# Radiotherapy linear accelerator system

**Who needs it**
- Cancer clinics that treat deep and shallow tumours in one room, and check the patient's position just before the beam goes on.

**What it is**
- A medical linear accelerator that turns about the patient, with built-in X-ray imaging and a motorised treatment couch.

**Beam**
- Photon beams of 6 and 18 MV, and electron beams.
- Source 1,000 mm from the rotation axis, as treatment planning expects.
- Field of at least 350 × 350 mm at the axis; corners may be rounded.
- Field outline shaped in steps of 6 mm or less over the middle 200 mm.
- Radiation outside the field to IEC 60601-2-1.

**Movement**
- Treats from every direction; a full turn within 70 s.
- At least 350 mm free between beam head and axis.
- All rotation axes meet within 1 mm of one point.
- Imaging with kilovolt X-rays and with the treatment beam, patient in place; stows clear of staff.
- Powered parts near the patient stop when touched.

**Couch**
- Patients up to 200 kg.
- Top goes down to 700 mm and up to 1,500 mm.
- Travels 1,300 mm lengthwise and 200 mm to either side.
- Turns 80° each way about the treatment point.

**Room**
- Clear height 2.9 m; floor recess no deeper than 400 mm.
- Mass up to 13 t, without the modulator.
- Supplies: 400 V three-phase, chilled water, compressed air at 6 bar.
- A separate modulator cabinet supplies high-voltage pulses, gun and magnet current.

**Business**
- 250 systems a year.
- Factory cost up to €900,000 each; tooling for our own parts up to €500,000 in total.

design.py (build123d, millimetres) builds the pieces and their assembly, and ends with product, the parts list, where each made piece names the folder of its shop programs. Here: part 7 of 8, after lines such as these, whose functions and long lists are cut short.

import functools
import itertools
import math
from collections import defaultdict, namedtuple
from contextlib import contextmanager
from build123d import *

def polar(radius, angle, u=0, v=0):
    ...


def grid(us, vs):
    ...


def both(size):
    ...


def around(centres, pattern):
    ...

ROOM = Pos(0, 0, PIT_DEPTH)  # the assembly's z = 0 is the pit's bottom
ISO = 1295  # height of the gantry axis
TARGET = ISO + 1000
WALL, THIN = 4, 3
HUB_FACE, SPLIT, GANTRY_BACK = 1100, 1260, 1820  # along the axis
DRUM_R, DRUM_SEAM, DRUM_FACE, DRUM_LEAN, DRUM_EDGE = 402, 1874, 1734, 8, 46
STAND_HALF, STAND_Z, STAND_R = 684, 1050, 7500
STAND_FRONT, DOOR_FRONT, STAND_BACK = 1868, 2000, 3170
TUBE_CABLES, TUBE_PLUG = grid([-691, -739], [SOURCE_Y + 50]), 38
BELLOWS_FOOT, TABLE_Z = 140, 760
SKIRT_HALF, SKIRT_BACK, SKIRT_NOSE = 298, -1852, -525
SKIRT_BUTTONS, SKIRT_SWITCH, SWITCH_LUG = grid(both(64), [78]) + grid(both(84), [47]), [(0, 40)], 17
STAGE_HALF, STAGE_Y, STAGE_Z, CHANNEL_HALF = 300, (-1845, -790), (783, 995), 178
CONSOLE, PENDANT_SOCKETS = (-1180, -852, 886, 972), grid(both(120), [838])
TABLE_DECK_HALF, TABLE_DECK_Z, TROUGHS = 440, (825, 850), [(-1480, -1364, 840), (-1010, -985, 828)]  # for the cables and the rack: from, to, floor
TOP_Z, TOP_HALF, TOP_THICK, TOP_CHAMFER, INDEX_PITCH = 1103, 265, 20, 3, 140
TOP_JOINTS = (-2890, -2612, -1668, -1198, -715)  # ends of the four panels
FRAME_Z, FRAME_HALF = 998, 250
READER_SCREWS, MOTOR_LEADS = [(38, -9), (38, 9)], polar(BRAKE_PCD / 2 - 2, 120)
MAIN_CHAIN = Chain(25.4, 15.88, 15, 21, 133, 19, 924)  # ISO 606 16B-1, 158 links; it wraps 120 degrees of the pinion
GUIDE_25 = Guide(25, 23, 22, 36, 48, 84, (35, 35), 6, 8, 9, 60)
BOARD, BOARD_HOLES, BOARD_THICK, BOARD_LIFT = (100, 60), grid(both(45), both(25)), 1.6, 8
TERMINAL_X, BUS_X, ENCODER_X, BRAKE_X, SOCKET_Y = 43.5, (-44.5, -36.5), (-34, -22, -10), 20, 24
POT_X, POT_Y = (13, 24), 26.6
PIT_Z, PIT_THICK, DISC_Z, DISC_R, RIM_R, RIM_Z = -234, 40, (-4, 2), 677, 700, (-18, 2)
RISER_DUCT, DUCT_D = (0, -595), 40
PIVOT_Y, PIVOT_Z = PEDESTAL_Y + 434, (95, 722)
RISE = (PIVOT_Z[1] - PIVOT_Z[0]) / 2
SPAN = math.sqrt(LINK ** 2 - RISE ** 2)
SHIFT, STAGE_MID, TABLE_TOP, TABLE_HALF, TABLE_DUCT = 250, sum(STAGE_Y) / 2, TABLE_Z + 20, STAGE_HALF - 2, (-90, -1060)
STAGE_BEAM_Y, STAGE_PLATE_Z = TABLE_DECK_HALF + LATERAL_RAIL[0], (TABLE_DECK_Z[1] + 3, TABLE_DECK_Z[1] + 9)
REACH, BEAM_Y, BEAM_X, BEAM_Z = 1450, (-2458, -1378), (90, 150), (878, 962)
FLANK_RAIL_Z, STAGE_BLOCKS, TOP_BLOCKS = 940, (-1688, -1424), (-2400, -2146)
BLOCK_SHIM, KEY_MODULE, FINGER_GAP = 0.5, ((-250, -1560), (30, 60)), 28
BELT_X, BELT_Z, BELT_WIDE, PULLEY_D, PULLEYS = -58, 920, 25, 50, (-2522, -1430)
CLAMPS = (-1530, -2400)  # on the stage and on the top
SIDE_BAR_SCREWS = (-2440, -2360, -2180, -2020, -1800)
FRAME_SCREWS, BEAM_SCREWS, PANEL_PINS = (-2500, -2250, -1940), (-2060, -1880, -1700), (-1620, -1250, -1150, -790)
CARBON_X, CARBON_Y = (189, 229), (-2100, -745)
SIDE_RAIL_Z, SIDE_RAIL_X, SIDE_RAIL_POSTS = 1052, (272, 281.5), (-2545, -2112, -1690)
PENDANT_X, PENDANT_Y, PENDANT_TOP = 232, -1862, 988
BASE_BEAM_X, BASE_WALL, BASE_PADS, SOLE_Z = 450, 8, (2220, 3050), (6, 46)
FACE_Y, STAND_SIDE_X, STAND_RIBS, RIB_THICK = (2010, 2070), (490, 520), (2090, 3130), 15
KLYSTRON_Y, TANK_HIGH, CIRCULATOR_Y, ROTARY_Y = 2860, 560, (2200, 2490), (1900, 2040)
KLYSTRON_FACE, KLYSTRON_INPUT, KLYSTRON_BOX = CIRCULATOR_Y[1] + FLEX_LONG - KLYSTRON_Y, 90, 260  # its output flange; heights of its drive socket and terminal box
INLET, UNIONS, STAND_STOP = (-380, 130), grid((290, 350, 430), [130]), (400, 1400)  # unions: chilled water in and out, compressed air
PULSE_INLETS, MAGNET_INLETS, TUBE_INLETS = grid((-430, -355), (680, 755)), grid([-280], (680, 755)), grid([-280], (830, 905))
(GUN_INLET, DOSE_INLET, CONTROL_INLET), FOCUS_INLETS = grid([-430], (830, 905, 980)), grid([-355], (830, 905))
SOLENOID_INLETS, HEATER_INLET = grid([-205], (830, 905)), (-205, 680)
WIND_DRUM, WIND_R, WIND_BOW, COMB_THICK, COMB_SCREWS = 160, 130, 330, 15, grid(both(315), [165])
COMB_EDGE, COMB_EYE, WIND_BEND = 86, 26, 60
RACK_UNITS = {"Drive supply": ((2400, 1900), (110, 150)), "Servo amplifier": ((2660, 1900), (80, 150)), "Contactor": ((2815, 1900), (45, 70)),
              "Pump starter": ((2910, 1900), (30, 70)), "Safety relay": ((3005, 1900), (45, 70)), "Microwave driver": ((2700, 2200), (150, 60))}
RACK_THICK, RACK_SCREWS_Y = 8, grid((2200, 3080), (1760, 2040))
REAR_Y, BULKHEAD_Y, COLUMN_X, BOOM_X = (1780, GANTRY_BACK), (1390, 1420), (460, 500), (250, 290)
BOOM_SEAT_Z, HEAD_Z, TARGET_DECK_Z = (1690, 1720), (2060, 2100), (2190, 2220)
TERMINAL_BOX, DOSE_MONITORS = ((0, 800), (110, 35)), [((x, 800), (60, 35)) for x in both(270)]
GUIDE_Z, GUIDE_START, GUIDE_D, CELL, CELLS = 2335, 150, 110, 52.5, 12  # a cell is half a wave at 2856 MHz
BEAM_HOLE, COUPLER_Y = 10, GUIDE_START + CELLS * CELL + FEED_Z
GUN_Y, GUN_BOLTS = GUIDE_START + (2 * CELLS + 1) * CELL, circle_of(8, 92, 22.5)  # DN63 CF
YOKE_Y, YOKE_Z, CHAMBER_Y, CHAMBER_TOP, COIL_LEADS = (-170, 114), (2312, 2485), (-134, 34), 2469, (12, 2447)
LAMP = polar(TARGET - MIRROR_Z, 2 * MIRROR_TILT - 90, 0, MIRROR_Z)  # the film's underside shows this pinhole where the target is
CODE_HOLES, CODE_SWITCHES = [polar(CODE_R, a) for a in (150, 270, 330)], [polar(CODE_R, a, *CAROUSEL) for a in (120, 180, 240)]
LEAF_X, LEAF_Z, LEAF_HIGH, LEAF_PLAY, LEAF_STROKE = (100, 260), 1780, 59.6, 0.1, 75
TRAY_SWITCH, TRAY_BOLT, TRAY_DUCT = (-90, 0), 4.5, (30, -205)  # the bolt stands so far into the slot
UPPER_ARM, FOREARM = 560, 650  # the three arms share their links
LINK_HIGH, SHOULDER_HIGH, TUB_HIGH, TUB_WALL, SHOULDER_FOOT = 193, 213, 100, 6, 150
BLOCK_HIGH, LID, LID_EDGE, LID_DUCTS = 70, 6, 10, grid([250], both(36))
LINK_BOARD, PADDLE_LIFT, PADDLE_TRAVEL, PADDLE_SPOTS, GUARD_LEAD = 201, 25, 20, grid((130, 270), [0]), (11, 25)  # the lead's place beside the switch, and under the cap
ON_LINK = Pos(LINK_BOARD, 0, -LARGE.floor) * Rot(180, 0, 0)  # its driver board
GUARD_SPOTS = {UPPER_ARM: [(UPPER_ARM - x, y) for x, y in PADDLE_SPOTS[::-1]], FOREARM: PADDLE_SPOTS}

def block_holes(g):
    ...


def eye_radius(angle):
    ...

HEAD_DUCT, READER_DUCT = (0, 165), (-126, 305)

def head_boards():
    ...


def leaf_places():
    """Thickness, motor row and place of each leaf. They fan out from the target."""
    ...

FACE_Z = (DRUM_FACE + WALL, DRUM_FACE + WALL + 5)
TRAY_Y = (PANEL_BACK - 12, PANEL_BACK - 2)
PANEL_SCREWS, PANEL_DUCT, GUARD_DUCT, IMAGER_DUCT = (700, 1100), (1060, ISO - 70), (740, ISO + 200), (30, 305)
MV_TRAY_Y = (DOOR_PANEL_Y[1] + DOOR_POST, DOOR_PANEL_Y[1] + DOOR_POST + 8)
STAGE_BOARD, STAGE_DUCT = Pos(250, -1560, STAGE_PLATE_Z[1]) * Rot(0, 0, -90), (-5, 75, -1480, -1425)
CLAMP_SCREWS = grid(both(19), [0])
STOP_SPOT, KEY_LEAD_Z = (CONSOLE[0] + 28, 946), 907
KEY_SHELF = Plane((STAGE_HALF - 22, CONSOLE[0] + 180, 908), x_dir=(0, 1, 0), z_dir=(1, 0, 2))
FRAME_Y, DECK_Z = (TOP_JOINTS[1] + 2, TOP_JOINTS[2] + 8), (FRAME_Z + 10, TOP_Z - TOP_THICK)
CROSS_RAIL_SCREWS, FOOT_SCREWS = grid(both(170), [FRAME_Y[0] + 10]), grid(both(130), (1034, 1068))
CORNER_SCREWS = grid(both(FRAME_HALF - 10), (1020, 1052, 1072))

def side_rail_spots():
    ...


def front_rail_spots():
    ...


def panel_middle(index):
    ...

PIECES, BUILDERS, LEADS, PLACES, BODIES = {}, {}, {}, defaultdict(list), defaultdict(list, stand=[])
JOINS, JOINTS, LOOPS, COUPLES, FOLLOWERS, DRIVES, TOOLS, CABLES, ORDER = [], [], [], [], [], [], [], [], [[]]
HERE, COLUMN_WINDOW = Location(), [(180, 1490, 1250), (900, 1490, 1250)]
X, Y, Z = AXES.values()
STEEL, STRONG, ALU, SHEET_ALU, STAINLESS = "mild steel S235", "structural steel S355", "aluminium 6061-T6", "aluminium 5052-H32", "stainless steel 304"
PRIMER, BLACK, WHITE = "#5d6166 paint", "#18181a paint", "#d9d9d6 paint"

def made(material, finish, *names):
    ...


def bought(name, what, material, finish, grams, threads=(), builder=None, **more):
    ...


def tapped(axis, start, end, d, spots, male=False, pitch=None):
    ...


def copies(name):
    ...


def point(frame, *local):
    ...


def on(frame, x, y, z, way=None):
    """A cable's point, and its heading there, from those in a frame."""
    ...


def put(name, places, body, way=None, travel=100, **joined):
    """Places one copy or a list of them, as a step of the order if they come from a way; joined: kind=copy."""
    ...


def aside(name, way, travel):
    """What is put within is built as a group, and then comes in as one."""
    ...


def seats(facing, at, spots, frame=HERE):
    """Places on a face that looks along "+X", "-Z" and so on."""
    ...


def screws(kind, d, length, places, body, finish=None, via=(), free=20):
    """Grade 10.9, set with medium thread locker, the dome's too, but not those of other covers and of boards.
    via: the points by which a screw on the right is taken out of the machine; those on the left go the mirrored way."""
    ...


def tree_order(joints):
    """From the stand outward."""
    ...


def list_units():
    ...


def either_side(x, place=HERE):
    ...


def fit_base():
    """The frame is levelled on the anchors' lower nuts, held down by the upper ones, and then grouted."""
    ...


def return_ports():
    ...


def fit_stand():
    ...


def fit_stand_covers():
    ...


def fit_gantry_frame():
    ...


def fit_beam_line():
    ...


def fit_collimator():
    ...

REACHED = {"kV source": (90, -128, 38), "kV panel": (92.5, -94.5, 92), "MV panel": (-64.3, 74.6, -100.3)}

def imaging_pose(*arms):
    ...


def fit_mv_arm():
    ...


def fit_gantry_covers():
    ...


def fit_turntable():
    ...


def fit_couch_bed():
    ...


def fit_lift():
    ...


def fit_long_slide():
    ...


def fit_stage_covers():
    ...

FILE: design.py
def fit_couch_top():
    made(ALU, BLACK, "Top floor", "Top side bar", "Rear cross rail", "Side rail post", "Foot bracket")
    made(ALU, "aluminium", "Side rail")
    made("phenolic laminate", "#4b4b4d plastic", "Foot panel", "Fixed panel")  # without a carbon-fibre sandwich insert
    made("phenolic laminate", "#2c2d2e paint", "Middle panel", "Head panel", "Front cross rail")
    bought("Carbon insert", "carbon-fibre foam sandwich sheet 15 thick, 0.3 g/cm2, cut to size", "carbon fibre", "#232425 plastic", 520)
    made("ABS", "#38393a plastic", "Foot shell")
    bought("Carbon beam", "foam-cored carbon-fibre profile 75 x 40 x 1355 with threaded inserts", "carbon fibre", "#1d1d1b plastic", 2300,
           tapped("Z", DECK_Z[0], DECK_Z[0] + 30, 10, grid([0], BEAM_SCREWS)) + tapped("Y", CARBON_Y[1], CARBON_Y[1] - 16, 6, grid([0], (1028, 1062))))
    PIECES["Panel pin"] = {"bought": "ISO2338 8x20"}
    body, beam_x = "couch top", sum(CARBON_X) / 2
    with aside("top frame", Z, 100):
        put("Top floor", HERE, body, Z)
        put("Top side bar", [Pos(x - 10, 0, 0) for x in both(FRAME_HALF - 10)], body, Z)
        screws("Countersunk", 8, 25, seats("-Z", FRAME_Z, grid(both(FRAME_HALF - 10), SIDE_BAR_SCREWS)), body)
        put("Rear cross rail", HERE, body, Z)
        screws("Countersunk", 6, 20, seats("-Z", FRAME_Z, CROSS_RAIL_SCREWS), body)
        screws("Countersunk", 6, 30, seats("-Y", FRAME_Y[0], CORNER_SCREWS), body)
        brackets = put("Foot bracket", either_side(FOOT_SCREWS[-1][0]), body, -Y)
        screws("Cap", 6, 30, seats("+Y", FRAME_Y[0] + 20, FOOT_SCREWS), body)
        beams = put("Carbon beam", [Pos(x, 0, 0) for x in both(beam_x)], body, Z)
        screws("Countersunk", 10, 35, seats("-Z", FRAME_Z, grid(both(beam_x), BEAM_SCREWS)), body)
        put("Front cross rail", HERE, body, Y)
        screws("Cap", 6, 30, seats("+Y", CARBON_Y[1] + 20, front_rail_spots()), body)
        for beam, x in zip(beams, both(beam_x)):
            put("Panel pin", seats("+Z", DECK_Z[1] - 12, grid([x], PANEL_PINS)), body, Z, 30, press=beam)
    screws("Cap", 6, 16, seats("+Z", DECK_Z[0], around(grid(both(sum(BEAM_X) / 2), TOP_BLOCKS), block_holes(GUIDE_25))), body)
    screws("Countersunk", 5, 20, seats("+Z", DECK_Z[0], around([(BELT_X, CLAMPS[1])], CLAMP_SCREWS)), body)
    fixed = put("Fixed panel", HERE, body, Z)
    screws("Countersunk", 6, 95, seats("-Z", FRAME_Z + 2, grid(both(FRAME_HALF - 10), FRAME_SCREWS)), body)
    put("Foot shell", HERE, body, -Y, 300, glue=put("Foot panel", HERE, body, Z, glue=brackets))
    for index, name in ((2, "Middle panel"), (3, "Head panel")):
        put("Carbon insert", panel_middle(index), body, Z, 40, glue=put(name, HERE, body, Z, 40, rests=beams))
    for side, facing, turn in ((1, "+X", 0), (-1, "-X", 180)):
        x = FRAME_HALF if side > 0 else -SIDE_RAIL_X[0]
        put("Side rail post", [Pos(x, y, SIDE_RAIL_Z) for y in SIDE_RAIL_POSTS], body, X * side, 40)
        put("Side rail", Pos(0, 0, SIDE_RAIL_Z) * Rot(0, turn, 0), body, X * side, 40)
        screws("Countersunk", 8, 50, seats(facing, side * SIDE_RAIL_X[1], side_rail_spots()), body, "blackened steel")
    TOOLS.append({"on": fixed, "at": point(ROOM, 0, TOP_JOINTS[2], TOP_Z), "payload_kg": 200})


# ======== Cables and hoses
HOSE, GREY_SHEATH, GUARD_SHEATH, GUARD_RUNS = "#2d5a96 plastic", "#8d8f90 plastic", "#3a3b3d plastic", {}
# Over a driver board: where a cable's sheath ends, and the terminals and sockets to which its cores run
BRAKE_SOCKET = (BRAKE_X + 1, -SOCKET_Y)
LANDINGS = {"in": [(-34, 10), (-TERMINAL_X, 15), (BUS_X[0], -10)], "onward": [(-30, -3), (-TERMINAL_X, 5), (BUS_X[1], -10)], "bus": [(-26, -6), (BUS_X[1], -10)],
            "first": [(22, -14), (TERMINAL_X, -10), (ENCODER_X[0] + 3, -SOCKET_Y)], "second": [(22, 2), (TERMINAL_X, 10), (ENCODER_X[1] + 3, -SOCKET_Y)],
            "brushless": [(22, -12), (TERMINAL_X, -10), (TERMINAL_X, 5), (ENCODER_X[2] + 3, -SOCKET_Y)]}


def cable(d, *runs, finish="black rubber"):
    """Each run is a body and its points, (x, y, z) or (x, y, z, heading)."""
    stops = [(body, point(ROOM, *p[:3]), p[3:]) for body, *points in runs for p in points]
    legs = [(b[1] - a[1]).normalized() for a, b in zip(stops, stops[1:])]
    ways = [(a + b).normalized() for a, b in zip(legs[:1] + legs, legs + legs[-1:])]
    CABLES.append({"d": d, "finish": finish, "through": [[body, at, given[0] if given else way] for (body, at, given), way in zip(stops, ways)]})


def rack(name, along, way=-Z):
    """A socket on the underside of a unit on the stand's rack."""
    (y, z), half = RACK_UNITS[name]
    return -410, y + along, z - half[1] - 6, way


def outlet(x, way=-Y, up=0):
    """A socket on the gantry's terminal box."""
    return x, REAR_Y[0] - 70, TERMINAL_BOX[0][1] + up, way


def plug(body, board, landing, way=Z, brake=False, pot=False):
    sheath, *sockets = LANDINGS[landing]
    if pot:
        sockets.append((POT_X[landing == "second"] + 2, POT_Y))
    top = BOARD_LIFT + BOARD_THICK
    for socket in sockets + [BRAKE_SOCKET] * brake:
        cable(2, (body, on(board, *sheath, top + 26, -Z), on(board, *socket, top + 2, -Z)), finish=GREY_SHEATH)
    return on(board, *sheath, top + 26, way)


def wind_up(angle, *onward):
    """Through the stand's comb, in a slack bow inside the main bearing, and on through the gantry's comb."""
    front, back, eye = REAR_Y[0], FACE_Y[1], eye_radius(angle)
    out = Vector(math.cos(math.radians(angle)), 0, math.sin(math.radians(angle)))
    at = lambda radius, y, way=-Y: (*(out * radius + (0, y, ISO)), way)
    legs = (eye + WIND_BEND, WIND_BOW - WIND_BEND)
    return (("stand", at(1.6 * WIND_R, 2280), at(eye, back + COMB_THICK), at(eye, back), *(at(r, back - WIND_BEND, out) for r in legs), at(WIND_BOW, back - 2 * WIND_BEND)),
            ("gantry", at(WIND_BOW, front + 2 * WIND_BEND), *(at(r, front + WIND_BEND, -out) for r in legs[::-1]), at(eye, front), at(eye, front - COMB_THICK), *onward))


def inlet(spot):
    """The back of a socket in the stand's rear panel."""
    return spot[0], STAND_BACK - 40, spot[1], -Y


def rolling_loop(inward):
    """From the lift table to the stage, lying flat in the deck's wide trough."""
    (rear, front, _), z = TROUGHS[0], (TROUGHS[0][2] + STAGE_PLATE_Z[0]) / 2
    front, rear = front - 11 - inward, rear + 13 + inward
    return (("lift table", (20, front, z, X), (130, front, z, X)),
            ("stage", (175 - inward, (front + rear) / 2, z, -Y), (130, rear, z, -X), (65, rear, z, -X), (22, rear + 4, z + 22), (15 + inward, rear + 60, z + 20, Y),
             (90, STAGE_MID - inward, z + 19, X), (210, STAGE_MID - inward, z + 19, X)))


def floor_duct(x):
    return [(-330 + x, 2590, 1000), (x - 60, 2470, 400), (x, 2420, 20, -Z), (x, 2250, -200), (x, 1180, -305, -Y)]


def wire_stand():
    cable(16, ("stand", inlet(INLET), (-400, 3040, 260, Z), (-410, 2900, 1500), rack("Contactor", 20, Z)))
    for k, spot in enumerate(PULSE_INLETS):
        y = 2700 + 70 * k
        cable(16, ("stand", inlet(spot), (spot[0], y + 110, spot[1] - 30), (-350, y, 570, -Z), (-262, y, 480, X)), finish="#b4452a plastic")
    cable(10, ("stand", rack("Contactor", -25), (-410, 2620, 1600, -Y), rack("Drive supply", 0, Z)))
    cable(10, ("stand", rack("Drive supply", 80), (-410, 2540, 1670, Y), rack("Servo amplifier", -60, Z)))
    cable(8, ("stand", inlet(INLET), (-378, 3040, 260, Z), (-388, 2920, 1500), rack("Pump starter", 0, Z)))
    cable(8, ("stand", rack("Pump starter", -14), (-400, 2660, 900), (-310, 2520, 226, -Z)))
    cable(8, ("stand", rack("Servo amplifier", -35), (-350, 2560, 1100), (-120, 2250, 480), LEADS["gantry"]))
    x, y, z, _ = LEADS["turntable"]
    beside = -89, MAIN_CHAIN.centres  # between the motor and the pit plate, down into the cup
    cable(8, ("stand", rack("Servo amplifier", 10), *floor_duct(-25)[:-1], (-200, 1150, -205, -Y), (-190, 980, -205, -Y), (-125, beside[1], -205, X), (*beside, PIT_Z, -Z),
              (*beside, z, -Z), ((x + beside[0]) / 2, (y + beside[1]) / 2, z - 27), (x, y, z, Z)))
    cable(4, ("stand", rack("Servo amplifier", -48), (-300, 2500, 1690), (-30, 2150, 1930), (0, 2040, 1930, -Y), (0, 1926, 1860, -Z), LEADS["gantry reader"]))
    cable(4, ("stand", rack("Servo amplifier", 22), *floor_duct(-40)[:-1], (-250, 1150, -225, -Y), (-300, 560, -225), (-560, 150, -225), (-480, -300, -225), (-100, -570, -200),
              (0, -520, -150, Y), LEADS["turntable reader"]))
    cable(18, ("stand", rack("Servo amplifier", -12), (-300, 2500, 1300)), *wind_up(225, (-100, 1620, 950), outlet(-20, Y, 20)))


def wire_klystron():
    """Drive, solenoid and heater, and the samples of forward and reflected power by which the driver follows the guide's resonance."""
    base, load, coax = SOLE_Z[1] + TANK_HIGH, sum(CIRCULATOR_Y) / 2, functools.partial(cable, finish=GREY_SHEATH)
    (y, z), _ = RACK_UNITS["Microwave driver"]
    driver = lambda along: [(RACK_THICK - STAND_SIDE_X[0] + 130, y + along, z - 45, X), (-285, y + along, z - 150, -Z)]
    coax(10, ("stand", *driver(60), (-285, KLYSTRON_Y - 20, 1400, -Z), (-240, KLYSTRON_Y - 70, 1050, -Z), (-275, KLYSTRON_Y, 770, -Z), (-220, KLYSTRON_Y, base + KLYSTRON_INPUT, X)))
    for along in both(20):
        coax(5, ("stand", *driver(along - 90), (-200, load + along + 60, 1650), (-36, load + along, ISO + 60, X)))
    cable(6, ("stand", *driver(-135), (-320, 2470, 1700, -Z), rack("Drive supply", 40, Z)))
    cable(6, ("stand", *driver(125), (-320, 3000, 1400, -Z), (CONTROL_INLET[0] + 20, 3060, 1010), (*inlet(CONTROL_INLET)[:3], Y)))
    for spot, up in zip(SOLENOID_INLETS, both(20)):
        cable(10, ("stand", inlet(spot), (-40, KLYSTRON_Y + 215, base + KLYSTRON_BOX + up, X)))
    cable(10, ("stand", inlet(HEATER_INLET), (HEATER_INLET[0], KLYSTRON_Y + 210, base, -Z)))


def wire_interlocks():
    """All that ends at the safety relay, but for the head's switches, the couch's stop buttons and the arms' guards."""
    relay = functools.partial(rack, "Safety relay")
    cable(5, ("stand", rack("Pump starter", 14), (-410, 2947, 1795, Y), relay(-35, Z)))
    cable(5, ("stand", relay(-28), (-400, 2910, 1750, -Y), rack("Contactor", 33, Z)))
    cable(10, ("stand", inlet(CONTROL_INLET), (-430, 3050, 1080, Z), relay(33, Z)))
    cable(5, ("stand", (STAND_STOP[0], STAND_BACK - 34, STAND_STOP[1], -Y), (300, 3080, 1650), (-300, 3030, 1700), relay(24, Z)))
    for side in both(1):
        y = STAND_RIBS[1] - RIB_THICK / 2 - 7
        cable(4, ("stand", (side * (STAND_HALF - 44), y, STAND_Z, X * -side), (side * 560, 3020, 1120), (side * 470, 2990, 1200), (side * 350, 3040, 1620), (-380, 3025, 1720),
                  relay(16 + 2 * side, Z)))
    for k, (x, y) in enumerate(return_ports()):
        cable(4, ("stand", (x, y + 50, SOLE_Z[1] + 926, Y), (x, 2650, 1100), (250, 3000, 1620), (-320, 3010, 1690), relay(6 + 4 * k, Z)))
    x, y, z, _ = LEADS["service lock"]
    cable(3, ("stand", leaving("service lock"), (x + 25, y + 60, z, Y), (540, 2400, z - 60), (450, 2480, 1680, -X), (250, 3020, 1650), (-320, 3000, 1710), relay(1, Z)))


def wire_head_interlocks():
    """One screened cable from the safety relay parts under the target deck, for the switches of target, air, carousel and tray."""
    body, (x, y), lead = "gantry", HEAD_DUCT, functools.partial(cable, 3, finish=GUARD_SHEATH)
    fork = (20, 260, 2135, -Y)
    cable(9, ("stand", rack("Safety relay", -20), (-330, 2760, 1330), (-120, 2520, 1040), (90, 2420, 1090)),
          *wind_up(315, (150, 1620, 1250), (120, 1420, 1700, Z), (70, 1200, 2100), (72, 480, 2130, -Y), fork), finish=GUARD_SHEATH)
    up = lambda k: [fork, (x + 4 * k, y - 12, 2185, Z), (x + 4 * k, y - 12, 2225, Z), (105 + 4 * k, 125, 2250)]
    for k, name in enumerate(("target in beam", "target drawn back")):
        lead((body, *up(k), (128 + 4 * k, 70, 2340), (LEADS[name][0], 22, 2378, -Y), LEADS[name]))
    lead((body, *up(2), (123, 26, 2250, -Y)))
    down = lambda k: [fork, (x + 20 - 4 * k, y - 15, 2100, -Z), (x + 20 - 4 * k, y - 15, 2068, -Z)]
    for k, (u, v) in enumerate(CODE_SWITCHES):
        lead((body, *down(k + 2), (-20, 135, 2053, -X), (u - 25, 90, 2053), (u - 14, v, 2051, X), (u, v, 2064, Z), LEADS[f"carousel code {k}"]))
    (u, v), low = TRAY_DUCT, DRUM_FACE - 24
    for k, (name, last) in enumerate((("tray latch", (95, -196, low + 2, X)), ("tray seated", (-70, -238, low + 4, -X)))):
        lead((body, *down(k)),
             ("collimator", (-85, 138, 2030), (-138, -55, 2030), (36, -153, 2030), (153, -10, 2034), (168, 57 + 4 * k, 2010, -Z), (168, -10, 1975, -Y), (172, -183, 1975),
              (190, -265, 1910), (70, -318, 1895), (12, -320 - 4 * k, 1835, -Z), (u, -290, 1760, Y), (u + 2 - 4 * k, v, FACE_Z[1], -Z), (u + 2 - 4 * k, v, low + 12, -Z), last, LEADS[name]))


def wire_dose():
    """Each of the chamber's two cells has its own monitor, and each monitor its own lead to the modulator."""
    for side, ((x, z), _) in zip(both(1), DOSE_MONITORS):
        socket = lambda along, way: (x + side * along, REAR_Y[0] - 60, z, way)
        cable(6, ("gantry", socket(30, -Y), (side * 200, 1500, 1100), (side * 60, 1400, 1700, Z), (side * 90, 1200, 2060), (side * 90, 480, 2145, -Y), (side * 70, 250, 2120),
                  (side * 45, 60, 2118)))
        cable(4, ("gantry", outlet(side * 95, up=20), (side * 165, 1660, z + 10, X * side), socket(-30, Y)))
        cable(6, ("stand", inlet(DOSE_INLET), (-330, 2950, 1000), (-220, 2600, 1080 + 4 * side), (60, 2450, 1100 + 4 * side)), *wind_up(300, (x / 2 + 40, 1620, 980), socket(0, Y)))


def leaving(name):
    *at, way = LEADS[name]
    return *at, -way


def mouth(name):
    """Just inside a hose's tail."""
    *at, way = LEADS[name]
    return point(ROOM, *at) + way * 3


def wire_earth():
    """A wire from the stand's main stud to each panel and frame; the couch's trunk carries it on to the stage."""
    up, window = [leaving("stand earth"), (-455, 2975, 200, Z)], (-460, 2980, 900, Z)
    wire = functools.partial(cable, 4, finish="#9bb52c plastic")
    wire(("stand", inlet(INLET), (-425, 3040, 120), LEADS["stand earth"]))
    for name, *way in (("back", (-452, 3060, 235)), ("plinth", (-505, 2850, 310, -X), (-545, 2810, 240, -Z)), ("left door", window, (-540, 2980, STAND_Z, -X)),
                       ("right door", window, (-250, 3120, STAND_Z, X), (250, 3120, STAND_Z, X), (470, 2980, STAND_Z, X)), ("roof", window, (-430, 3060, 2200, Z))):
        wire(("stand", *up, *way, LEADS[name + " earth"]))
    wire(("stand", *up, (-400, 2700, 950), (-100, 2600, 1100)), *wind_up(285, (150, 1690, 1000), LEADS["gantry earth"]))
    (stand, _, _, *duct), turning = to_couch(16, (16, -740, 70, -Y), (30, -778, 105), LEADS["couch earth"])
    wire((stand, *up, (-380, 2620, 520), *duct), turning)


def lay_hoses():
    """The pump drives water through the exchanger, and from there through two branches back to the header tank: klystron and load;
    rear coil, right pipe, target, left pipe, bend magnet and front coil. Radiation would crack hose near the target,
    so the lines along the guide and inside the shielding are stainless bellows tube with brazed ends, and the air line ends in copper."""
    hose, body, z, slant = functools.partial(cable, finish=HOSE), "gantry", GUIDE_Z, Vector(-1, 0, -1)
    water_in, water_out, air = ((x, STAND_BACK - 36, level, -Y) for x, level in UNIONS)
    load, bellows = sum(CIRCULATOR_Y) / 2, functools.partial(cable, 10, finish="stainless steel")
    hose(16, ("stand", water_in, (290, 2470, 130, -Y)))
    hose(16, ("stand", water_out, (292, 2960, 190, -Y), (292, 2700, 190, -Y), (340, 2470, 300, -Y)))
    hose(25, ("stand", (290, 2330, 150, -Y), (150, 2170, 150, -X), (-200, 2170, 150, -X), (-310, 2270, 151, Y)))
    hose(25, ("stand", (-310, 2300, 286, Z), (-60, 2260, 430, X), (180, 2370, 380, X)))
    hose(25, ("stand", (290, 2470, 380, Y), (330, 2580, 640), (141, 2719, 800, Vector(-1, 1, 0))))
    hose(25, ("stand", (0, KLYSTRON_Y, 1566, Z), (0, 2600, 1760, -Y), (0, load, ISO + 330, -Z)))
    hose(25, ("stand", (0, load + 32, 1500, Y), (200, 2600, 1520, X), (430, 2500, 1250, -Z), (*return_ports()[1], SOLE_Z[1] + 970, -Z)))
    for angle, x, y, start in ((45, 130, 1200, [(400, 2400, 380, X), (462, 2480, 520, Z), (400, 2620, 1150, Z)]),
                               (60, 160, 420, [(*return_ports()[0], SOLE_Z[1] + 970, Z), (200, 2440, 1350)])):
        hose(16, ("stand", *start), *wind_up(angle, (x, 1520, 1700, Z), (x + 20, 1330, 2130), (x + 30, y + 40, 2160, -Y), (94, y - 60, z, -X)))
    bellows((body, (94, 1200, z, X), (140, 1272, z + 40, Y), (150, 1380, z + 15), LEADS["right pipe rear"]))
    bellows((body, leaving("right pipe front"), (108, 135, z, -Y), (95, 20, z, -Y), (100, -50, 2315), (60, -88, TARGET, -X), (0, -88, TARGET, -X), (-55, -55, TARGET, Y)),
            ("target", LEADS["target in"]))
    bellows(("target", leaving("target out")), (body, (-133, 113, 2330, Vector(0.4, 0.9, 0.2)), LEADS["left pipe front"]))
    lead_y, lead_z = COIL_LEADS
    bellows((body, leaving("left pipe rear"), (-140, 1350, z + 40, -Y), (-140, 400, z + 40, -Y), (-110, 290, 2402), (-30, 220, 2402), (70, 175, 2410), (115, 100, lead_z - 7, -Y),
             (115, lead_y + 35, lead_z - 7, -Y), (80, lead_y, lead_z - 7, -X), (20, lead_y, lead_z - 7, -X)))
    bellows((body, (20, lead_y, lead_z + 7, X), (80, lead_y, lead_z + 7, X), (115, lead_y + 35, lead_z + 7, Y), (115, 110, lead_z + 7, Y), (110, 200, 2420), (105, 260, 2412),
             (105, 380, 2420, Y), (66.5, 460, z + 66.5, slant)))
    cable(6, ("stand", air, (440, 3040, 400, Z), (300, 2900, 1650), (100, 2620, 1600)),
          *wind_up(75, (90, 1660, 1700, Z), (110, 1330, 2150, -Y)), finish=GREY_SHEATH)
    cable(6, (body, (110, 1330, 2150, -Y), (110, 400, 2160, -Y), (60, 260, 2150), (12, HEAD_DUCT[1], 2185, Z), (12, HEAD_DUCT[1], 2225, Z), (100, 135, 2285),
              (138, 26, 2285, -Y)), finish="copper")
    cable(6, ("stand", (395, 2860, 746, Z), (330, 2620, 1230), (36, load + 60, ISO, -X)), finish="copper")  # gas for the waveguide

def wire_gantry():
    body = "gantry"
    riser = lambda k: [outlet(15 * k - 15, up=-15), (15 * k - 150, 1500, 1100), (15 * k - 150, 1400, 1700, Z), (15 * k - 200, 1200, 2060), (15 * k - 200, 480, 2145, -Y)]
    cable(6, (body, *riser(0), (-170, 100, 2118, -Y), (-160, -270, 2120, -Y), (-110, -325, 2170, Z), (-60, -337, 2240), LEADS["collimator pinion"]))
    duct = lambda x: [(x - 60, 290, 2145), (x, HEAD_DUCT[1], 2185, Z), (x, HEAD_DUCT[1], 2225, Z)]
    cable(6, (body, *riser(1), *duct(-5), (-100, 138, 2275), (-115, 50, 2390), LEADS["carousel"]))
    cable(4, (body, *riser(5), *duct(0), (-90, 145, 2250), (-146, 70, 2250, -Y), (-146, -35, 2255, -Y), LEADS["carousel lock"]))
    cable(6, (body, *riser(2), *duct(5), (100, 138, 2265), (123, 26, 2270, -Y)))
    cable(5, (body, *riser(3), (-90, 330, 2120), (110, 240, 2120), (170, 110, 2120), (255, 60, 2120), (LAMP[0] + 40, 17, 2120, -Y)))
    cable(4, (body, *riser(6), (*READER_DUCT, HEAD_Z[1] + 5, -Z), (*READER_DUCT, HEAD_Z[0] - 5, -Z), LEADS["collimator reader"]))
    cable(12, (body, *riser(4), (-40, 260, 2140), (*HEAD_DUCT, 2085, -Z)),
          ("collimator", (-90, 150, 2040), (-150, -60, 2040), (40, -165, 2040), (165, -10, 2045), (178, 60, 2010, -Z), (178, -10, 1965, -Y), (183, -183, 1965),
           (200, -270, 1900), (70, -330, 1885), (0, -325, 1835, -Z), (-12, -300, 1765), plug("collimator", head_boards()[0], "in", -Z)))
    cable(6, (body, outlet(90), (130, 1450, 1050), (60, HUB_FACE + THIN + 45, ISO, -Y)))
    feed = lambda spot, z: ("stand", inlet(spot), (spot[0], 2950, spot[1] + 120), (spot[0] + 30, 2650, z))
    cable(12, feed(GUN_INLET, 1480), *wind_up(105, (-70, 1700, 1750, Z), (-60, 1720, 2200), (0, GUN_Y + 170, GUIDE_Z, -Y)))
    for spot, x, y in zip(FOCUS_INLETS, (-165, -175), (1100, 500)):
        cable(8, feed(spot, 1610 + x), *wind_up(120, (x + 70, 1540, 1720, Z), (x, 1300, 2140), (x, 1200, 2190, -Y), (x, y + 40, 2260), (-94, y, GUIDE_Z, X)))
    for spot, x in zip(MAGNET_INLETS, both(7)):
        cable(12, feed(spot, 1380 + 2 * x), *wind_up(135, (x - 130, 1665, 1720, Z), (x - 215, 1300, 2170, -Y), (x - 215, 400, 2180, -Y), (x - 215, 303, 2250, Z), (x - 165, 300, 2405),
                                                    (x - 130, 210, 2420), (-120, COIL_LEADS[0] + 40, COIL_LEADS[1] + x, -Y), (-80, COIL_LEADS[0], COIL_LEADS[1] + x, X),
                                                    (-20, COIL_LEADS[0], COIL_LEADS[1] + x, X)))
    cable(8, (body, (-94, 950, GUIDE_Z, -X), (-150, COUPLER_Y, GUIDE_Z, -Y), (-94, 660, GUIDE_Z, X)))
    for k, (angle, spot, (x, y)) in enumerate(zip((240, 255), TUBE_INLETS, TUBE_CABLES)):
        store = [(-340 - 30 * k, 1640, 1330, Z), (-340 - 30 * k, 1500, 1620, -Y), (-340 - 30 * k, 1370, 1300, -Z)]  # it pays out as the arm unfolds
        cable(16, ("stand", (spot[0], STAND_BACK + 32, spot[1], -Y)), feed(spot, 1060 + 40 * k),
              *wind_up(angle, *store, (-480, 1190 + 24 * k, 1040, -X), (x, 1060, 1000, -Y)),
              ("kV source", (x, y + 55, 988, -Y), (x, y, 1040, Z), (x, y, ISO - 225, Z)), finish=GREY_SHEATH)


def wire_collimator():
    body, (middle, right, left) = "collimator", head_boards()
    cable(5, (body, plug(body, middle, "onward"), (-100, -250, 1765), plug(body, left, "in", -Z)))
    cable(5, (body, plug(body, left, "onward"), (-110, -232, 1756, X), (50, -232, 1756, X), plug(body, right, "in", -Z)))
    channels = (middle, "first"), (middle, "second"), (right, "first"), (left, "first")
    for k, name in enumerate(f"{level} jaw {n}" for level in ("upper", "lower") for n in (1, 2)):
        x, y, *_ = LEADS[name]
        turn = (math.degrees(math.atan2(y, x)) + 270) % 360 - 180
        rim = [(*polar(360, turn * share - 90), 1866 + 5 * k) for share in (0.3, 0.55, 0.8) if abs(turn) > 40]
        cable(4, (body, plug(body, *channels[k], pot=True), ((5, 15, 65, -55)[k], -290, 1770), (8 * k - 12, -333, 1800, Z), (8 * k - 12, -337, 1836, Z), *rim, LEADS[name]))
    for bank, board, side in (("A", right, 1), ("B", left, -1)):
        cable(4, (body, plug(body, board, "second", pot=True), (side * 195, -280, 1770), (side * 260, -250, 1790), (side * 355, -90, 1810), (side * 355, 110, 1810), (side * 335, 170, 1787),
                  LEADS["leaf carriage " + bank]))
        cable(2, (body, (side * 128, 275, 1800, X * side), (side * 235, 280, 1790), (side * 315, 190, 1768), (side * 356, 70, 1772)), ("leaf carriage " + bank, (side * 316, 0, LEAF_Z, X * -side)),
              finish=GREY_SHEATH)
    cable(6, (body, plug(body, right, "onward"), (165, -310, 1768), (245, -280, 1815), (372, -60, 1822), (330, 180, 1822), (210, 300, 1815), (128, 290, 1810, -X)))


def wire_arm(name, base_at, upper_at, fore_at, feed, onward, outside):
    upper, fore = f"{name} upper arm", f"{name} forearm"
    to_board = lambda body, at: (body, on(at, 0, 0, -15, -Z), on(at, 60, -14, -75, X), on(at, 130, -22, -78, X), plug(body, at * ON_LINK, "in", -Z))
    cable(8, ("gantry", *feed, on(base_at, 0, 0, -SHOULDER_HIGH - 5, Z), on(base_at, 0, 0, -20, Z)), to_board(upper, upper_at))
    cable(6, ("gantry", *((x, y + 9 * (k > 0), z + 9, *way) for k, (x, y, z, *way) in enumerate(feed)), on(base_at, *MOTOR_LEADS, -SHOULDER_HIGH - 5, Z), LEADS[name + " shoulder"]))
    for body, at, length, axis, beyond in ((upper, upper_at, UPPER_ARM, " elbow", to_board(fore, fore_at)),
                                           (fore, fore_at, FOREARM, " wrist", (name, on(fore_at, FOREARM, 0, 22, Z), *onward))):
        leave = lambda side: (on(at, *LID_DUCTS[side > 0], -TUB_HIGH, -Z), on(at, length - 100, side * 28, -178, X))
        cable(8, (body, plug(body, at * ON_LINK, "onward"), *leave(-1), on(at, length - 32, 0, -183, X), on(at, length, 0, -150, Z), on(at, length, 0, -20, Z)), beyond)
        cable(6, (body, plug(body, at * ON_LINK, "brushless", brake=True), *leave(1), LEADS[name + axis]))
    # The guards' own cable, from the safety relay through each paddle switch in turn
    runs = [("stand", rack("Safety relay", -6 - 3 * len(GUARD_RUNS)), (-330, 2750, 1350), (-120, 2500, 1080)),
            *wind_up(270, (feed[0][0], 1640, 1020), *((x, y - 9, z - 9, *way) for x, y, z, *way in feed[1:]), on(base_at, 0, 7, -SHOULDER_HIGH - 5, Z), on(base_at, 0, 7, -20, Z))]
    for body, at, length in ((upper, upper_at, UPPER_ARM), (fore, fore_at, FOREARM)):
        runs.append((body, on(at, 0, 7, -15, -Z), on(at, 0, 0, -TUB_HIGH - LID, -Z), on(at, 40, 18, -145, X)))
        for x, _ in GUARD_SPOTS[length] if outside else ():
            side, level = GUARD_LEAD[0], GUARD_LEAD[1] - LINK_HIGH
            cable(3, *runs, (body, on(at, x - 35, 26, -155, X), on(at, x, side, level, -Y)), finish=GUARD_SHEATH)
            runs = [(body, on(at, x, side, level, Y), on(at, x + 25, 24, level, X))]
        runs.append((body, on(at, length - 85, 18, -172, X), on(at, length - 25, 8, -178, X), on(at, length, 7, -150, Z), on(at, length, 7, -20, Z)))
    GUARD_RUNS[name] = [*runs, (name, on(fore_at, FOREARM, 7, 22, Z), *((x, y + 7, z) for x, y, z in onward))]


def wire_hands():
    """A rolling loop behind each detector's tray feeds the detector and its cross slide."""
    x, z = PANEL_DUCT
    loops = {"kV panel": [(x + 70, 790, ISO - 40), (x + 70, 775, ISO - 140, -Z), (x + 35, 775, ISO - 180, -X), (x, 775, z - 35, Z), (x, TRAY_Y[0], z, -Y)],
             "MV panel": [(20, 900, 400), (130, 900, 385, X), (170, 900, 345, -Z), (130, 905, 305, -X), (IMAGER_DUCT[0], MV_TRAY_Y[0], IMAGER_DUCT[1], -Y)]}
    to_motor = {"kV panel": [(x, 772, z - 35, -Z), (x, 772, ISO - 270, -Z)], "MV panel": [(IMAGER_DUCT[0] - 35, 904, IMAGER_DUCT[1] + 10), (-255, 904, 435, -X)]}
    to_sensor = {"kV panel": [(x, 790, ISO + 230), (900, 790, ISO + 258, -X), (GUARD_DUCT[0], TRAY_Y[1], GUARD_DUCT[1], -Y)],
                 "MV panel": [(100, 900, 270, -Z), (235, 900, 280), (278, 880, 380), (230, 850, 540)]}
    for hand, (first, *loop) in loops.items():
        tray = hand + " tray"
        cable(8, (hand, first), (tray, *loop))
        cable(4, (tray, (*loop[-1][:3], Y), *to_motor[hand], LEADS[hand + " shift"]))
        GUARD_RUNS[hand].append((tray, *((u, v + 7, w, way) for u, v, w, way in loop[:-1]), *to_sensor[hand]))
    GUARD_RUNS["kV source"][-1] = (*GUARD_RUNS["kV source"][-1][:-1], (-875, 700, 1350))
    for hand, runs in GUARD_RUNS.items():
        cable(3, *runs, LEADS[hand + " guard"], finish=GUARD_SHEATH)


def to_couch(x, *onward, source="Servo amplifier"):
    return (("stand", rack(source, x + 40 * (source == "Servo amplifier")), *floor_duct(20 + x), (150 + x, MAIN_CHAIN.centres, -305, -Y), (20 + x, 130, -300, -Y), (x, 0, -190, Z)),
            ("turntable", (60 + x, -60, -90), (x, -250, -26, -Y), (x, -550, -26, -Y), (x, RISER_DUCT[1], 20, Z), (x, RISER_DUCT[1], 40, Z), *onward))


def wire_couch():
    def up_the_lift(x, inward, source="Servo amplifier"):
        """From the stand to the right side of the stage, tied to the scissor's links."""
        along = lambda share, tier: (inward / 2 - 112, PIVOT_Y - share * SPAN, PIVOT_Z[0] + RISE * (2 - share if tier else share))
        return (*to_couch(x, (x, -680, 58, -Y), (x, -810, 56, -Y), (-70, -890, 56), source=source),
                ("lower outer links", along(0.3, 0), along(0.8, 0)), ("upper inner links", along(0.8, 1), along(0.4, 1)),
                ("lift table", (TABLE_DUCT[0] + inward / 2, TABLE_DUCT[1], TABLE_Z, Z), (inward / 2 - 90, -1120, 803, -Y), (-130 - inward, -1320, 803, -Y), (-80, -1375 - inward, 808, X)),
                *rolling_loop(inward))

    body, floor = "stage", STAGE_PLATE_Z[1] + 7
    cable(10, *up_the_lift(8, 0), (body, (262, -1400, 900, -Y), plug(body, STAGE_BOARD, "in", -Z)))
    cable(10, *to_couch(-3, (-3, -680, 68, -Y), (-3, -810, 62, -Y), (80, -900, 56)), ("lift cylinder", LEADS["couch lift"]))
    backs = [(x, SKIRT_BACK + 30, z) for x, z in sorted(SKIRT_BUTTONS + SKIRT_SWITCH, key=lambda spot: spot[0] * spot[1])]
    cable(6, *to_couch(-11, (-11, -680, 52, -Y), (-11, -810, 52, -Y), (-111, -930, 52, -Y), (-111, -1700, 51, -Y), (-100, -1780, 60), (*backs[0], -Y)))
    for first, second in zip(backs, backs[1:]):
        cable(3, ("turntable", first, tuple((Vector(first) + Vector(second)) / 2 + Y * 5), second))
    x, y, z, _ = LEADS["lateral pinion"]
    cable(6, ("lift table", (x, y, z, -Y), (-100, -1290, 790), (-150, -1350, 790, -Y), (-80, -1385, 808, X)), *rolling_loop(10),
          (body, (240, -1400, 900, -Y), (236, -1550, 935, -Y), plug(body, STAGE_BOARD, "first", -Z, brake=True)))
    # Between the beams the belt motor's cable turns up in a rolling loop, which moves 362 for the slide's 725.
    cable(6, (body, plug(body, STAGE_BOARD, "second", brake=True), (270, -1540, 940, Y), (275, -1380, 890, Y), (210, STAGE_MID + 10, floor, -X), (90, STAGE_MID + 10, floor, -X),
              (14, -1400, floor, -Y), (14, -1690, floor, -Y), (42, -1720, floor, X), (70, -1690, floor, Y), (70, -1650, 905, Z), (70, -1690, 944, -Y)),
          ("middle slide", (86, -2080, 944, -Y), (71, -2420, BELT_Z, -Y), (71, PULLEYS[0] + 24, BELT_Z, -Y)))
    cross = lambda y, side=1: [(side * x, STAGE_MID + y, floor, X * -side) for x in (210, -210)]
    module, (_, half) = KEY_MODULE
    keys = lambda k: (module[0] + 9 * k, module[1] + half + 6, floor + 12, -Y)
    cable(4, (body, plug(body, STAGE_BOARD, "bus"), (250, -1480, 925, Y), (280, -1360, 880, Y), *cross(16), keys(0)))
    stop = lambda side, way: (side * (STAGE_HALF - WALL - 68), *STOP_SPOT, X * side * way)
    behind = lambda side, y=-1190: (side * 214, y, 915)
    cable(4, *up_the_lift(-17, 16, "Safety relay"), (body, (250, -1280, 880, Y), behind(1), stop(1, 1)), finish=GUARD_SHEATH)
    cable(4, (body, stop(1, -1), behind(1, -1175), (235, -1260, 880, -Y), *cross(20), (-235, -1260, 880, Y), behind(-1, -1175), stop(-1, 1)), finish=GUARD_SHEATH)
    *back, (_, *on_stage, _, _) = up_the_lift(2, 21, "Safety relay")
    cable(4, *back, (body, *on_stage, (-30, STAGE_MID - 20, floor, -X), cross(-20)[1], (-250, -1280, 880, Y), behind(-1), stop(-1, 1)), finish=GUARD_SHEATH)
    for side, loop in ((1, [(275, 490), (268, 335), (222, 275), (178, 330), (199, 480)]), (-1, [(223, 510), (215, 325), (187, 257), (150, 335), (160, 500)])):
        y, (x, z) = PENDANT_Y - 15, PENDANT_SOCKETS[side > 0]
        hanging = [(side * PENDANT_X, y, PENDANT_TOP - 360, -Z), *((side * u, y, v) for u, v in loop), (side * 178, y - 15, 760), (side * 150, y - 40, 825)]
        cable(16, (body, *hanging, (x, STAGE_Y[0] - 23, z, Y)))  # the outside of a coiled cord
        cable(5, (body, (x, STAGE_Y[0] + 9, z, Y), (x, STAGE_Y[0] + 38, floor, Y), (x, STAGE_MID - 50, floor, Y), cross(4 * side)[1], keys(side)))
        console = [(side * (STAGE_HALF - WALL - 38), KEY_SHELF.origin.Y, KEY_LEAD_Z, X * -side), (side * 235, -1060, 880, -Y), (side * 245, -1250, 872, -Y)]
        cable(4, (body, *console, *cross(24) * (side > 0), keys(2 * side)))


if __name__ == "__main__":
    list_units()
    fit_base()
    fit_turntable()
    fit_stand()
    fit_gantry_frame()
    fit_beam_line()
    fit_collimator()
    fit_mv_arm()
    fit_gantry_covers()
    fit_stand_covers()
    fit_couch_bed()
    fit_lift()
    fit_long_slide()
    fit_stage_covers()
    fit_couch_top()
    wire_stand()
    wire_klystron()
    wire_gantry()
    wire_collimator()
    wire_hands()
    wire_couch()
    wire_interlocks()
    wire_head_interlocks()
    wire_dose()
    wire_earth()
    lay_hoses()
    assembly = Compound(children=[
        *copies("Anchor rod"),  # Anchor rod
        *copies("Anchor nut"),  # Anchor nut
        *copies("Pit plate"),  # Pit plate
        *copies("Rim post"),  # Rim post
        *copies("Drive cup"),  # Drive cup
        *copies("Base beam"),  # Base beam
        *copies("Base pad"),  # Base pad
        *copies("Beam foot"),  # Beam foot
        *copies("Main outer ring"),  # Main outer ring
        *copies("Main inner ring"),  # Main inner ring
        *copies("Dowel 16x140"),  # Dowel 16x140
        *copies("Cap screw M20x120"),  # Cap screw M20x120
        *copies("Ring reader"),  # Ring reader
        *copies("Cap screw M3x12"),  # Cap screw M3x12
        *copies("Drive pillar"),  # Drive pillar
        *copies("Drive mount"),  # Drive mount
        *copies("Large reducer housing"),  # Large reducer housing
        *copies("Large reducer output"),  # Large reducer output
        *copies("Large wave generator"),  # Large wave generator
        *copies("Large rotor shaft"),  # Large rotor shaft
        *copies("Cap screw M4x35"),  # Cap screw M4x35
        *copies("Large rotor"),  # Large rotor
        *copies("Large motor can"),  # Large motor can
        *copies("Large stator"),  # Large stator
        *copies("Brake disc"),  # Brake disc
        *copies("Brake"),  # Brake
        *copies("Cap screw M5x30"),  # Cap screw M5x30
        *copies("Encoder ring"),  # Encoder ring
        *copies("Encoder reader"),  # Encoder reader
        *copies("Cap screw M3x16"),  # Cap screw M3x16
        *copies("Cap screw M6x30"),  # Cap screw M6x30
        *copies("Pinion spacer"),  # Pinion spacer
        *copies("Main pinion"),  # Main pinion
        *copies("Cap screw M8x50"),  # Cap screw M8x50
        *copies("Cap screw M12x110"),  # Cap screw M12x110
        *copies("Main sprocket"),  # Main sprocket
        *copies("Main chain"),  # Main chain
        *copies("Ring spacer"),  # Ring spacer
        *copies("Turntable wheel"),  # Turntable wheel
        *copies("Wheel doubler"),  # Wheel doubler
        *copies("Floor rim"),  # Floor rim
        *copies("Drive hatch"),  # Drive hatch
        *copies("Countersunk screw M6x30"),  # Countersunk screw M6x30
        *copies("Turntable disc"),  # Turntable disc
        *copies("Countersunk screw M6x16"),  # Countersunk screw M6x16
        *copies("Stand sole"),  # Stand sole
        *copies("Earth stud"),  # Earth stud
        *copies("Stand side"),  # Stand side
        *copies("Stand face"),  # Stand face
        *copies("Stand rib"),  # Stand rib
        *copies("Stand post"),  # Stand post
        *copies("Cap screw M20x80"),  # Cap screw M20x80
        *copies("Lock pin"),  # Lock pin
        *copies("Plunger body"),  # Plunger body
        *copies("Plunger ball"),  # Plunger ball
        *copies("Cable comb"),  # Cable comb
        *copies("Cap screw M8x30"),  # Cap screw M8x30
        *copies("Rotary joint bridge"),  # Rotary joint bridge
        *copies("Wind drum"),  # Wind drum
        *copies("Cap screw M10x30"),  # Cap screw M10x30
        *copies("Rotary joint stator"),  # Rotary joint stator
        *copies("Rotary joint rotor"),  # Rotary joint rotor
        *copies("Waveguide seal"),  # Waveguide seal
        *copies("Cap screw M8x25"),  # Cap screw M8x25
        *copies("Pulse tank"),  # Pulse tank
        *copies("Water pump"),  # Water pump
        *copies("Heat exchanger"),  # Heat exchanger
        *copies("Gas bottle"),  # Gas bottle
        *copies("Flow switch"),  # Flow switch
        *copies("Door switch"),  # Door switch
        *copies("Proximity switch"),  # Proximity switch
        *copies("Cap screw M4x25"),  # Cap screw M4x25
        *copies("Klystron"),  # Klystron
        *copies("Circulator"),  # Circulator
        *copies("Flexible waveguide"),  # Flexible waveguide
        *copies("Cap screw M6x16"),  # Cap screw M6x16
        *copies("Rack panel"),  # Rack panel
        *copies("Drive supply"),  # Drive supply
        *copies("Cap screw M4x8"),  # Cap screw M4x8
        *copies("Servo amplifier"),  # Servo amplifier
        *copies("Contactor"),  # Contactor
        *copies("Pump starter"),  # Pump starter
        *copies("Safety relay"),  # Safety relay
        *copies("Microwave driver"),  # Microwave driver
        *copies("Stand plinth"),  # Stand plinth
        *copies("Right stand front"),  # Right stand front
        *copies("Button screw M5x12"),  # Button screw M5x12
        *copies("Left stand front"),  # Left stand front
        *copies("Rear plate"),  # Rear plate
        *copies("Boom seat"),  # Boom seat
        *copies("Boom plate"),  # Boom plate
        *copies("Head plate"),  # Head plate
        *copies("Column side"),  # Column side
        *copies("Bulkhead"),  # Bulkhead
        *copies("Upper rib"),  # Upper rib
        *copies("Lower rib"),  # Lower rib
        *copies("Front chin post"),  # Front chin post
        *copies("Rear chin post"),  # Rear chin post
        *copies("Hub plate"),  # Hub plate
        *copies("Terminal box"),  # Terminal box
        *copies("Dose monitor"),  # Dose monitor
        *copies("Counterweight"),  # Counterweight
        *copies("Side weight"),  # Side weight
        *copies("Trim weight"),  # Trim weight
        *copies("Cap screw M20x160"),  # Cap screw M20x160
        *copies("Display"),  # Display
        *copies("Field lamp"),  # Field lamp
        *copies("Field mirror"),  # Field mirror
        *copies("Ion chamber"),  # Ion chamber
        *copies("Cap screw M5x20"),  # Cap screw M5x20
        *copies("Deck pillar"),  # Deck pillar
        *copies("Target deck"),  # Target deck
        *copies("Primary collimator"),  # Primary collimator
        *copies("Target cylinder"),  # Target cylinder
        *copies("Target rod"),  # Target rod
        *copies("Target"),  # Target
        *copies("Hose elbow"),  # Hose elbow
        *copies("Bend chamber"),  # Bend chamber
        *copies("Magnet yoke"),  # Magnet yoke
        *copies("Yoke back"),  # Yoke back
        *copies("Cap screw M10x75"),  # Cap screw M10x75
        *copies("Gearmotor"),  # Gearmotor
        *copies("Gearmotor shaft"),  # Gearmotor shaft
        *copies("Lock solenoid"),  # Lock solenoid
        *copies("Solenoid pin"),  # Solenoid pin
        *copies("Side shield"),  # Side shield
        *copies("Front shield"),  # Front shield
        *copies("Rear shield"),  # Rear shield
        *copies("Top shield"),  # Top shield
        *copies("Cap screw M12x60"),  # Cap screw M12x60
        *copies("Dome foot"),  # Dome foot
        *copies("Dome post"),  # Dome post
        *copies("Dome side post"),  # Dome side post
        *copies("Carousel"),  # Carousel
        *copies("Carousel hub"),  # Carousel hub
        *copies("Cap screw M4x12"),  # Cap screw M4x12
        *copies("Flattening filter"),  # Flattening filter
        *copies("High energy filter"),  # High energy filter
        *copies("Scattering foil"),  # Scattering foil
        *copies("Thin foil"),  # Thin foil
        *copies("Set screw M5x8"),  # Set screw M5x8
        *copies("Cap screw M16x150"),  # Cap screw M16x150
        *copies("Waveguide"),  # Waveguide
        *copies("Waveguide flange"),  # Waveguide flange
        *copies("Waveguide stay"),  # Waveguide stay
        *copies("End cell"),  # End cell
        *copies("Guide web"),  # Guide web
        *copies("Guide cell"),  # Guide cell
        *copies("Coupler"),  # Coupler
        *copies("Gun flange"),  # Gun flange
        *copies("Nose flange"),  # Nose flange
        *copies("Clamp cradle"),  # Clamp cradle
        *copies("Vacuum clamp"),  # Vacuum clamp
        *copies("Microwave window"),  # Microwave window
        *copies("Cooling pipe"),  # Cooling pipe
        *copies("Focus coil"),  # Focus coil
        *copies("Gun gasket"),  # Gun gasket
        *copies("Electron gun"),  # Electron gun
        *copies("Saddle"),  # Saddle
        *copies("Saddle cap"),  # Saddle cap
        *copies("Saddle shim"),  # Saddle shim
        *copies("Cap screw M10x60"),  # Cap screw M10x60
        *copies("Head outer ring"),  # Head outer ring
        *copies("Head inner ring"),  # Head inner ring
        *copies("Dowel 10x32"),  # Dowel 10x32
        *copies("Pinion block"),  # Pinion block
        *copies("Link bush"),  # Link bush
        *copies("Head pinion"),  # Head pinion
        *copies("Head sprocket"),  # Head sprocket
        *copies("Head chain"),  # Head chain
        *copies("Idler stud"),  # Idler stud
        *copies("Idler roller"),  # Idler roller
        *copies("Collimator top"),  # Collimator top
        *copies("Jaw shaft"),  # Jaw shaft
        *copies("Jaw"),  # Jaw
        *copies("Jaw bush"),  # Jaw bush
        *copies("Lead nut"),  # Lead nut
        *copies("Jaw wall"),  # Jaw wall
        *copies("Screw motor"),  # Screw motor
        *copies("Lead screw"),  # Lead screw
        *copies("Cap screw M4x20"),  # Cap screw M4x20
        *copies("Cap screw M6x25"),  # Cap screw M6x25
        *copies("Cap screw M10x160"),  # Cap screw M10x160
        *copies("Countersunk screw M6x20"),  # Countersunk screw M6x20
        *copies("Collimator base"),  # Collimator base
        *copies("Cap screw M6x20"),  # Cap screw M6x20
        *copies("Leaf rail"),  # Leaf rail
        *copies("Leaf block"),  # Leaf block
        *copies("Low wide leaf"),  # Low wide leaf
        *copies("Leaf nut"),  # Leaf nut
        *copies("Wide leaf"),  # Wide leaf
        *copies("Low inner row leaf"),  # Low inner row leaf
        *copies("Outer row leaf"),  # Outer row leaf
        *copies("Low outer row leaf"),  # Low outer row leaf
        *copies("Inner row leaf"),  # Inner row leaf
        *copies("Carriage floor"),  # Carriage floor
        *copies("Carriage cheek"),  # Carriage cheek
        *copies("Carriage roof"),  # Carriage roof
        *copies("Countersunk screw M5x70"),  # Countersunk screw M5x70
        *copies("Leaf motor plate"),  # Leaf motor plate
        *copies("Leaf motor"),  # Leaf motor
        *copies("Carriage lug"),  # Carriage lug
        *copies("Cap screw M3x8"),  # Cap screw M3x8
        *copies("Motor hanger"),  # Motor hanger
        *copies("Board spacer"),  # Board spacer
        *copies("Driver board"),  # Driver board
        *copies("Leaf supply"),  # Leaf supply
        *copies("Face pillar"),  # Face pillar
        *copies("Face plate"),  # Face plate
        *copies("Crosshair window"),  # Crosshair window
        *copies("Shoulder block"),  # Shoulder block
        *copies("Shoulder rotor shaft"),  # Shoulder rotor shaft
        *copies("Cap screw M4x60"),  # Cap screw M4x60
        *copies("Shoulder rotor"),  # Shoulder rotor
        *copies("Shoulder motor can"),  # Shoulder motor can
        *copies("Shoulder stator"),  # Shoulder stator
        *copies("Shoulder brake disc"),  # Shoulder brake disc
        *copies("Shoulder brake"),  # Shoulder brake
        *copies("Cap screw M5x50"),  # Cap screw M5x50
        *copies("Upper arm"),  # Upper arm
        *copies("Small reducer housing"),  # Small reducer housing
        *copies("Small reducer output"),  # Small reducer output
        *copies("Small wave generator"),  # Small wave generator
        *copies("Small rotor shaft"),  # Small rotor shaft
        *copies("Small rotor"),  # Small rotor
        *copies("Small motor can"),  # Small motor can
        *copies("Small stator"),  # Small stator
        *copies("Cap screw M5x25"),  # Cap screw M5x25
        *copies("Upper arm lid"),  # Upper arm lid
        *copies("Cap post"),  # Cap post
        *copies("Upper arm cap"),  # Upper arm cap
        *copies("Shoulder post"),  # Shoulder post
        *copies("Shoulder cap"),  # Shoulder cap
        *copies("Imager tray"),  # Imager tray
        *copies("Shift hanger"),  # Shift hanger
        *copies("Countersunk screw M5x20"),  # Countersunk screw M5x20
        *copies("Detector"),  # Detector
        *copies("Shift rail"),  # Shift rail
        *copies("Shift block"),  # Shift block
        *copies("Shift plate"),  # Shift plate
        *copies("Imager bracket"),  # Imager bracket
        *copies("Countersunk screw M8x25"),  # Countersunk screw M8x25
        *copies("Shift lug"),  # Shift lug
        *copies("Shift nut"),  # Shift nut
        *copies("Shift motor"),  # Shift motor
        *copies("Shift screw"),  # Shift screw
        *copies("Door panel"),  # Door panel
        *copies("Door stud"),  # Door stud
        *copies("Door post"),  # Door post
        *copies("Imager door"),  # Imager door
        *copies("Touch sensor"),  # Touch sensor
        *copies("Lock nut"),  # Lock nut
        *copies("Neck cover"),  # Neck cover
        *copies("Hatch"),  # Hatch
        *copies("Right flank cover"),  # Right flank cover
        *copies("Left flank cover"),  # Left flank cover
        *copies("Forearm"),  # Forearm
        *copies("Guard switch"),  # Guard switch
        *copies("Guard plunger"),  # Guard plunger
        *copies("Paddle"),  # Paddle
        *copies("Forearm lid"),  # Forearm lid
        *copies("Forearm cap"),  # Forearm cap
        *copies("Collar"),  # Collar
        *copies("Scale window"),  # Scale window
        *copies("Drum cover"),  # Drum cover
        *copies("Readout window"),  # Readout window
        *copies("Accessory mount"),  # Accessory mount
        *copies("Tray guide"),  # Tray guide
        *copies("Tray latch"),  # Tray latch
        *copies("Tray bolt"),  # Tray bolt
        *copies("Chin cover"),  # Chin cover
        *copies("Hub cover"),  # Hub cover
        *copies("Pod back"),  # Pod back
        *copies("Pod top back"),  # Pod top back
        *copies("Bezel"),  # Bezel
        *copies("Dial ring"),  # Dial ring
        *copies("Dial face"),  # Dial face
        *copies("Nose cover"),  # Nose cover
        *copies("Hinge base"),  # Hinge base
        *copies("Hinge wing"),  # Hinge wing
        *copies("Brow flap"),  # Brow flap
        *copies("Cover latch"),  # Cover latch
        *copies("Latch lever"),  # Latch lever
        *copies("Source bracket"),  # Source bracket
        *copies("X ray tube"),  # X ray tube
        *copies("Source housing"),  # Source housing
        *copies("Vent panel"),  # Vent panel
        *copies("Cable guard"),  # Cable guard
        *copies("Source cap"),  # Source cap
        *copies("Panel tray"),  # Panel tray
        *copies("Panel bracket"),  # Panel bracket
        *copies("Panel cover"),  # Panel cover
        *copies("Panel rim"),  # Panel rim
        *copies("Panel rib"),  # Panel rib
        *copies("Panel window"),  # Panel window
        *copies("Hood"),  # Hood
        *copies("Dome"),  # Dome
        *copies("Button screw M8x16"),  # Button screw M8x16
        *copies("Right stand door"),  # Right stand door
        *copies("Left stand door"),  # Left stand door
        *copies("Stand roof"),  # Stand roof
        *copies("Stand back"),  # Stand back
        *copies("Inlet connector"),  # Inlet connector
        *copies("Inlet nut"),  # Inlet nut
        *copies("Pulse socket"),  # Pulse socket
        *copies("Gun socket"),  # Gun socket
        *copies("Coil socket"),  # Coil socket
        *copies("Signal socket"),  # Signal socket
        *copies("Cable gland"),  # Cable gland
        *copies("Hose union"),  # Hose union
        *copies("Union nut"),  # Union nut
        *copies("Stop button"),  # Stop button
        *copies("Button nut"),  # Button nut
        *copies("Riser"),  # Riser
        *copies("Couch bed"),  # Couch bed
        *copies("Bed cheek"),  # Bed cheek
        *copies("Bed doubler"),  # Bed doubler
        *copies("Bellows post"),  # Bellows post
        *copies("Outer tube"),  # Outer tube
        *copies("Scissor link"),  # Scissor link
        *copies("Inner tube"),  # Inner tube
        *copies("Lift cylinder"),  # Lift cylinder
        *copies("Lift rod"),  # Lift rod
        *copies("Crosshead"),  # Crosshead
        *copies("Table cheek"),  # Table cheek
        *copies("Scissor pin"),  # Scissor pin
        *copies("Pin cap"),  # Pin cap
        *copies("Scissor roller"),  # Scissor roller
        *copies("Trunnion"),  # Trunnion
        *copies("Cap screw M10x120"),  # Cap screw M10x120
        *copies("Scissor shaft"),  # Scissor shaft
        *copies("Bellows frame"),  # Bellows frame
        *copies("Skirt"),  # Skirt
        *copies("Push button"),  # Push button
        *copies("Rotary switch"),  # Rotary switch
        *copies("Bellows"),  # Bellows
        *copies("Lift table"),  # Lift table
        *copies("Motor bracket"),  # Motor bracket
        *copies("Lateral pinion"),  # Lateral pinion
        *copies("Countersunk screw M10x35"),  # Countersunk screw M10x35
        *copies("Table side"),  # Table side
        *copies("Table post"),  # Table post
        *copies("Table deck"),  # Table deck
        *copies("Countersunk screw M6x80"),  # Countersunk screw M6x80
        *copies("Stage plate"),  # Stage plate
        *copies("Stage wall"),  # Stage wall
        *copies("Stage beam"),  # Stage beam
        *copies("Lateral rail"),  # Lateral rail
        *copies("Lateral slider"),  # Lateral slider
        *copies("Table beam"),  # Table beam
        *copies("Lateral rack"),  # Lateral rack
        *copies("Countersunk screw M8x35"),  # Countersunk screw M8x35
        *copies("Belt housing"),  # Belt housing
        *copies("Drive pulley"),  # Drive pulley
        *copies("Slide beam"),  # Slide beam
        *copies("Slide dog"),  # Slide dog
        *copies("Long rail"),  # Long rail
        *copies("Long block"),  # Long block
        *copies("Idler hub"),  # Idler hub
        *copies("Idler pulley"),  # Idler pulley
        *copies("Toothed belt"),  # Toothed belt
        *copies("Beam end"),  # Beam end
        *copies("Block shim"),  # Block shim
        *copies("Stage belt post"),  # Stage belt post
        *copies("Belt clamp"),  # Belt clamp
        *copies("Key module"),  # Key module
        *copies("Top belt post"),  # Top belt post
        *copies("Belt tray"),  # Belt tray
        *copies("Belt guard"),  # Belt guard
        *copies("Panel spacer"),  # Panel spacer
        *copies("Stage front panel"),  # Stage front panel
        *copies("Stage rear panel"),  # Stage rear panel
        *copies("Pendant socket"),  # Pendant socket
        *copies("Right stage cover"),  # Right stage cover
        *copies("Right console"),  # Right console
        *copies("Console keypad"),  # Console keypad
        *copies("Rub strip"),  # Rub strip
        *copies("Pendant hook"),  # Pendant hook
        *copies("Pendant shell"),  # Pendant shell
        *copies("Pendant keypad"),  # Pendant keypad
        *copies("Pendant back"),  # Pendant back
        *copies("Left stage cover"),  # Left stage cover
        *copies("Left console"),  # Left console
        *copies("Top floor"),  # Top floor
        *copies("Top side bar"),  # Top side bar
        *copies("Rear cross rail"),  # Rear cross rail
        *copies("Foot bracket"),  # Foot bracket
        *copies("Carbon beam"),  # Carbon beam
        *copies("Front cross rail"),  # Front cross rail
        *copies("Panel pin"),  # Panel pin
        *copies("Fixed panel"),  # Fixed panel
        *copies("Countersunk screw M6x95"),  # Countersunk screw M6x95
        *copies("Foot panel"),  # Foot panel
        *copies("Foot shell"),  # Foot shell
        *copies("Middle panel"),  # Middle panel
        *copies("Carbon insert"),  # Carbon insert
        *copies("Head panel"),  # Head panel
        *copies("Side rail post"),  # Side rail post
        *copies("Side rail"),  # Side rail
        *copies("Countersunk screw M8x50"),  # Countersunk screw M8x50
    ])
    imaging = imaging_pose(*REACHED)
    field = {f"leaf {bank}{k + 1}": round(math.sqrt(max(0, 1 - (place.position.Y / 45) ** 2)) * 30) - 70
             for bank in "AB" for k, (_, _, place) in enumerate(leaf_places())}
    field |= {f"leaf carriage {bank}": -28 for bank in "AB"} | {f"{level} jaw {n}": -10 for level in ("upper", "lower") for n in (1, 2)}
    product = {
        "name": "Medical linear accelerator with imaging arms and couch",
        "yearly": 250,
        "pieces": PIECES, "bodies": BODIES, "joins": JOINS, "joints": tree_order(JOINTS), "loops": LOOPS, "couples": COUPLES,
        "followers": FOLLOWERS, "drives": DRIVES, "tools": TOOLS, "order": ORDER[0],
        "slings": [["Bellows-1", "turntable", "lift table"]],
        "stands": False, "mounted": [f"Anchor rod-{n + 1}" for n in range(len(PLACES["Anchor rod"]))],  # bonded into the pit's floor
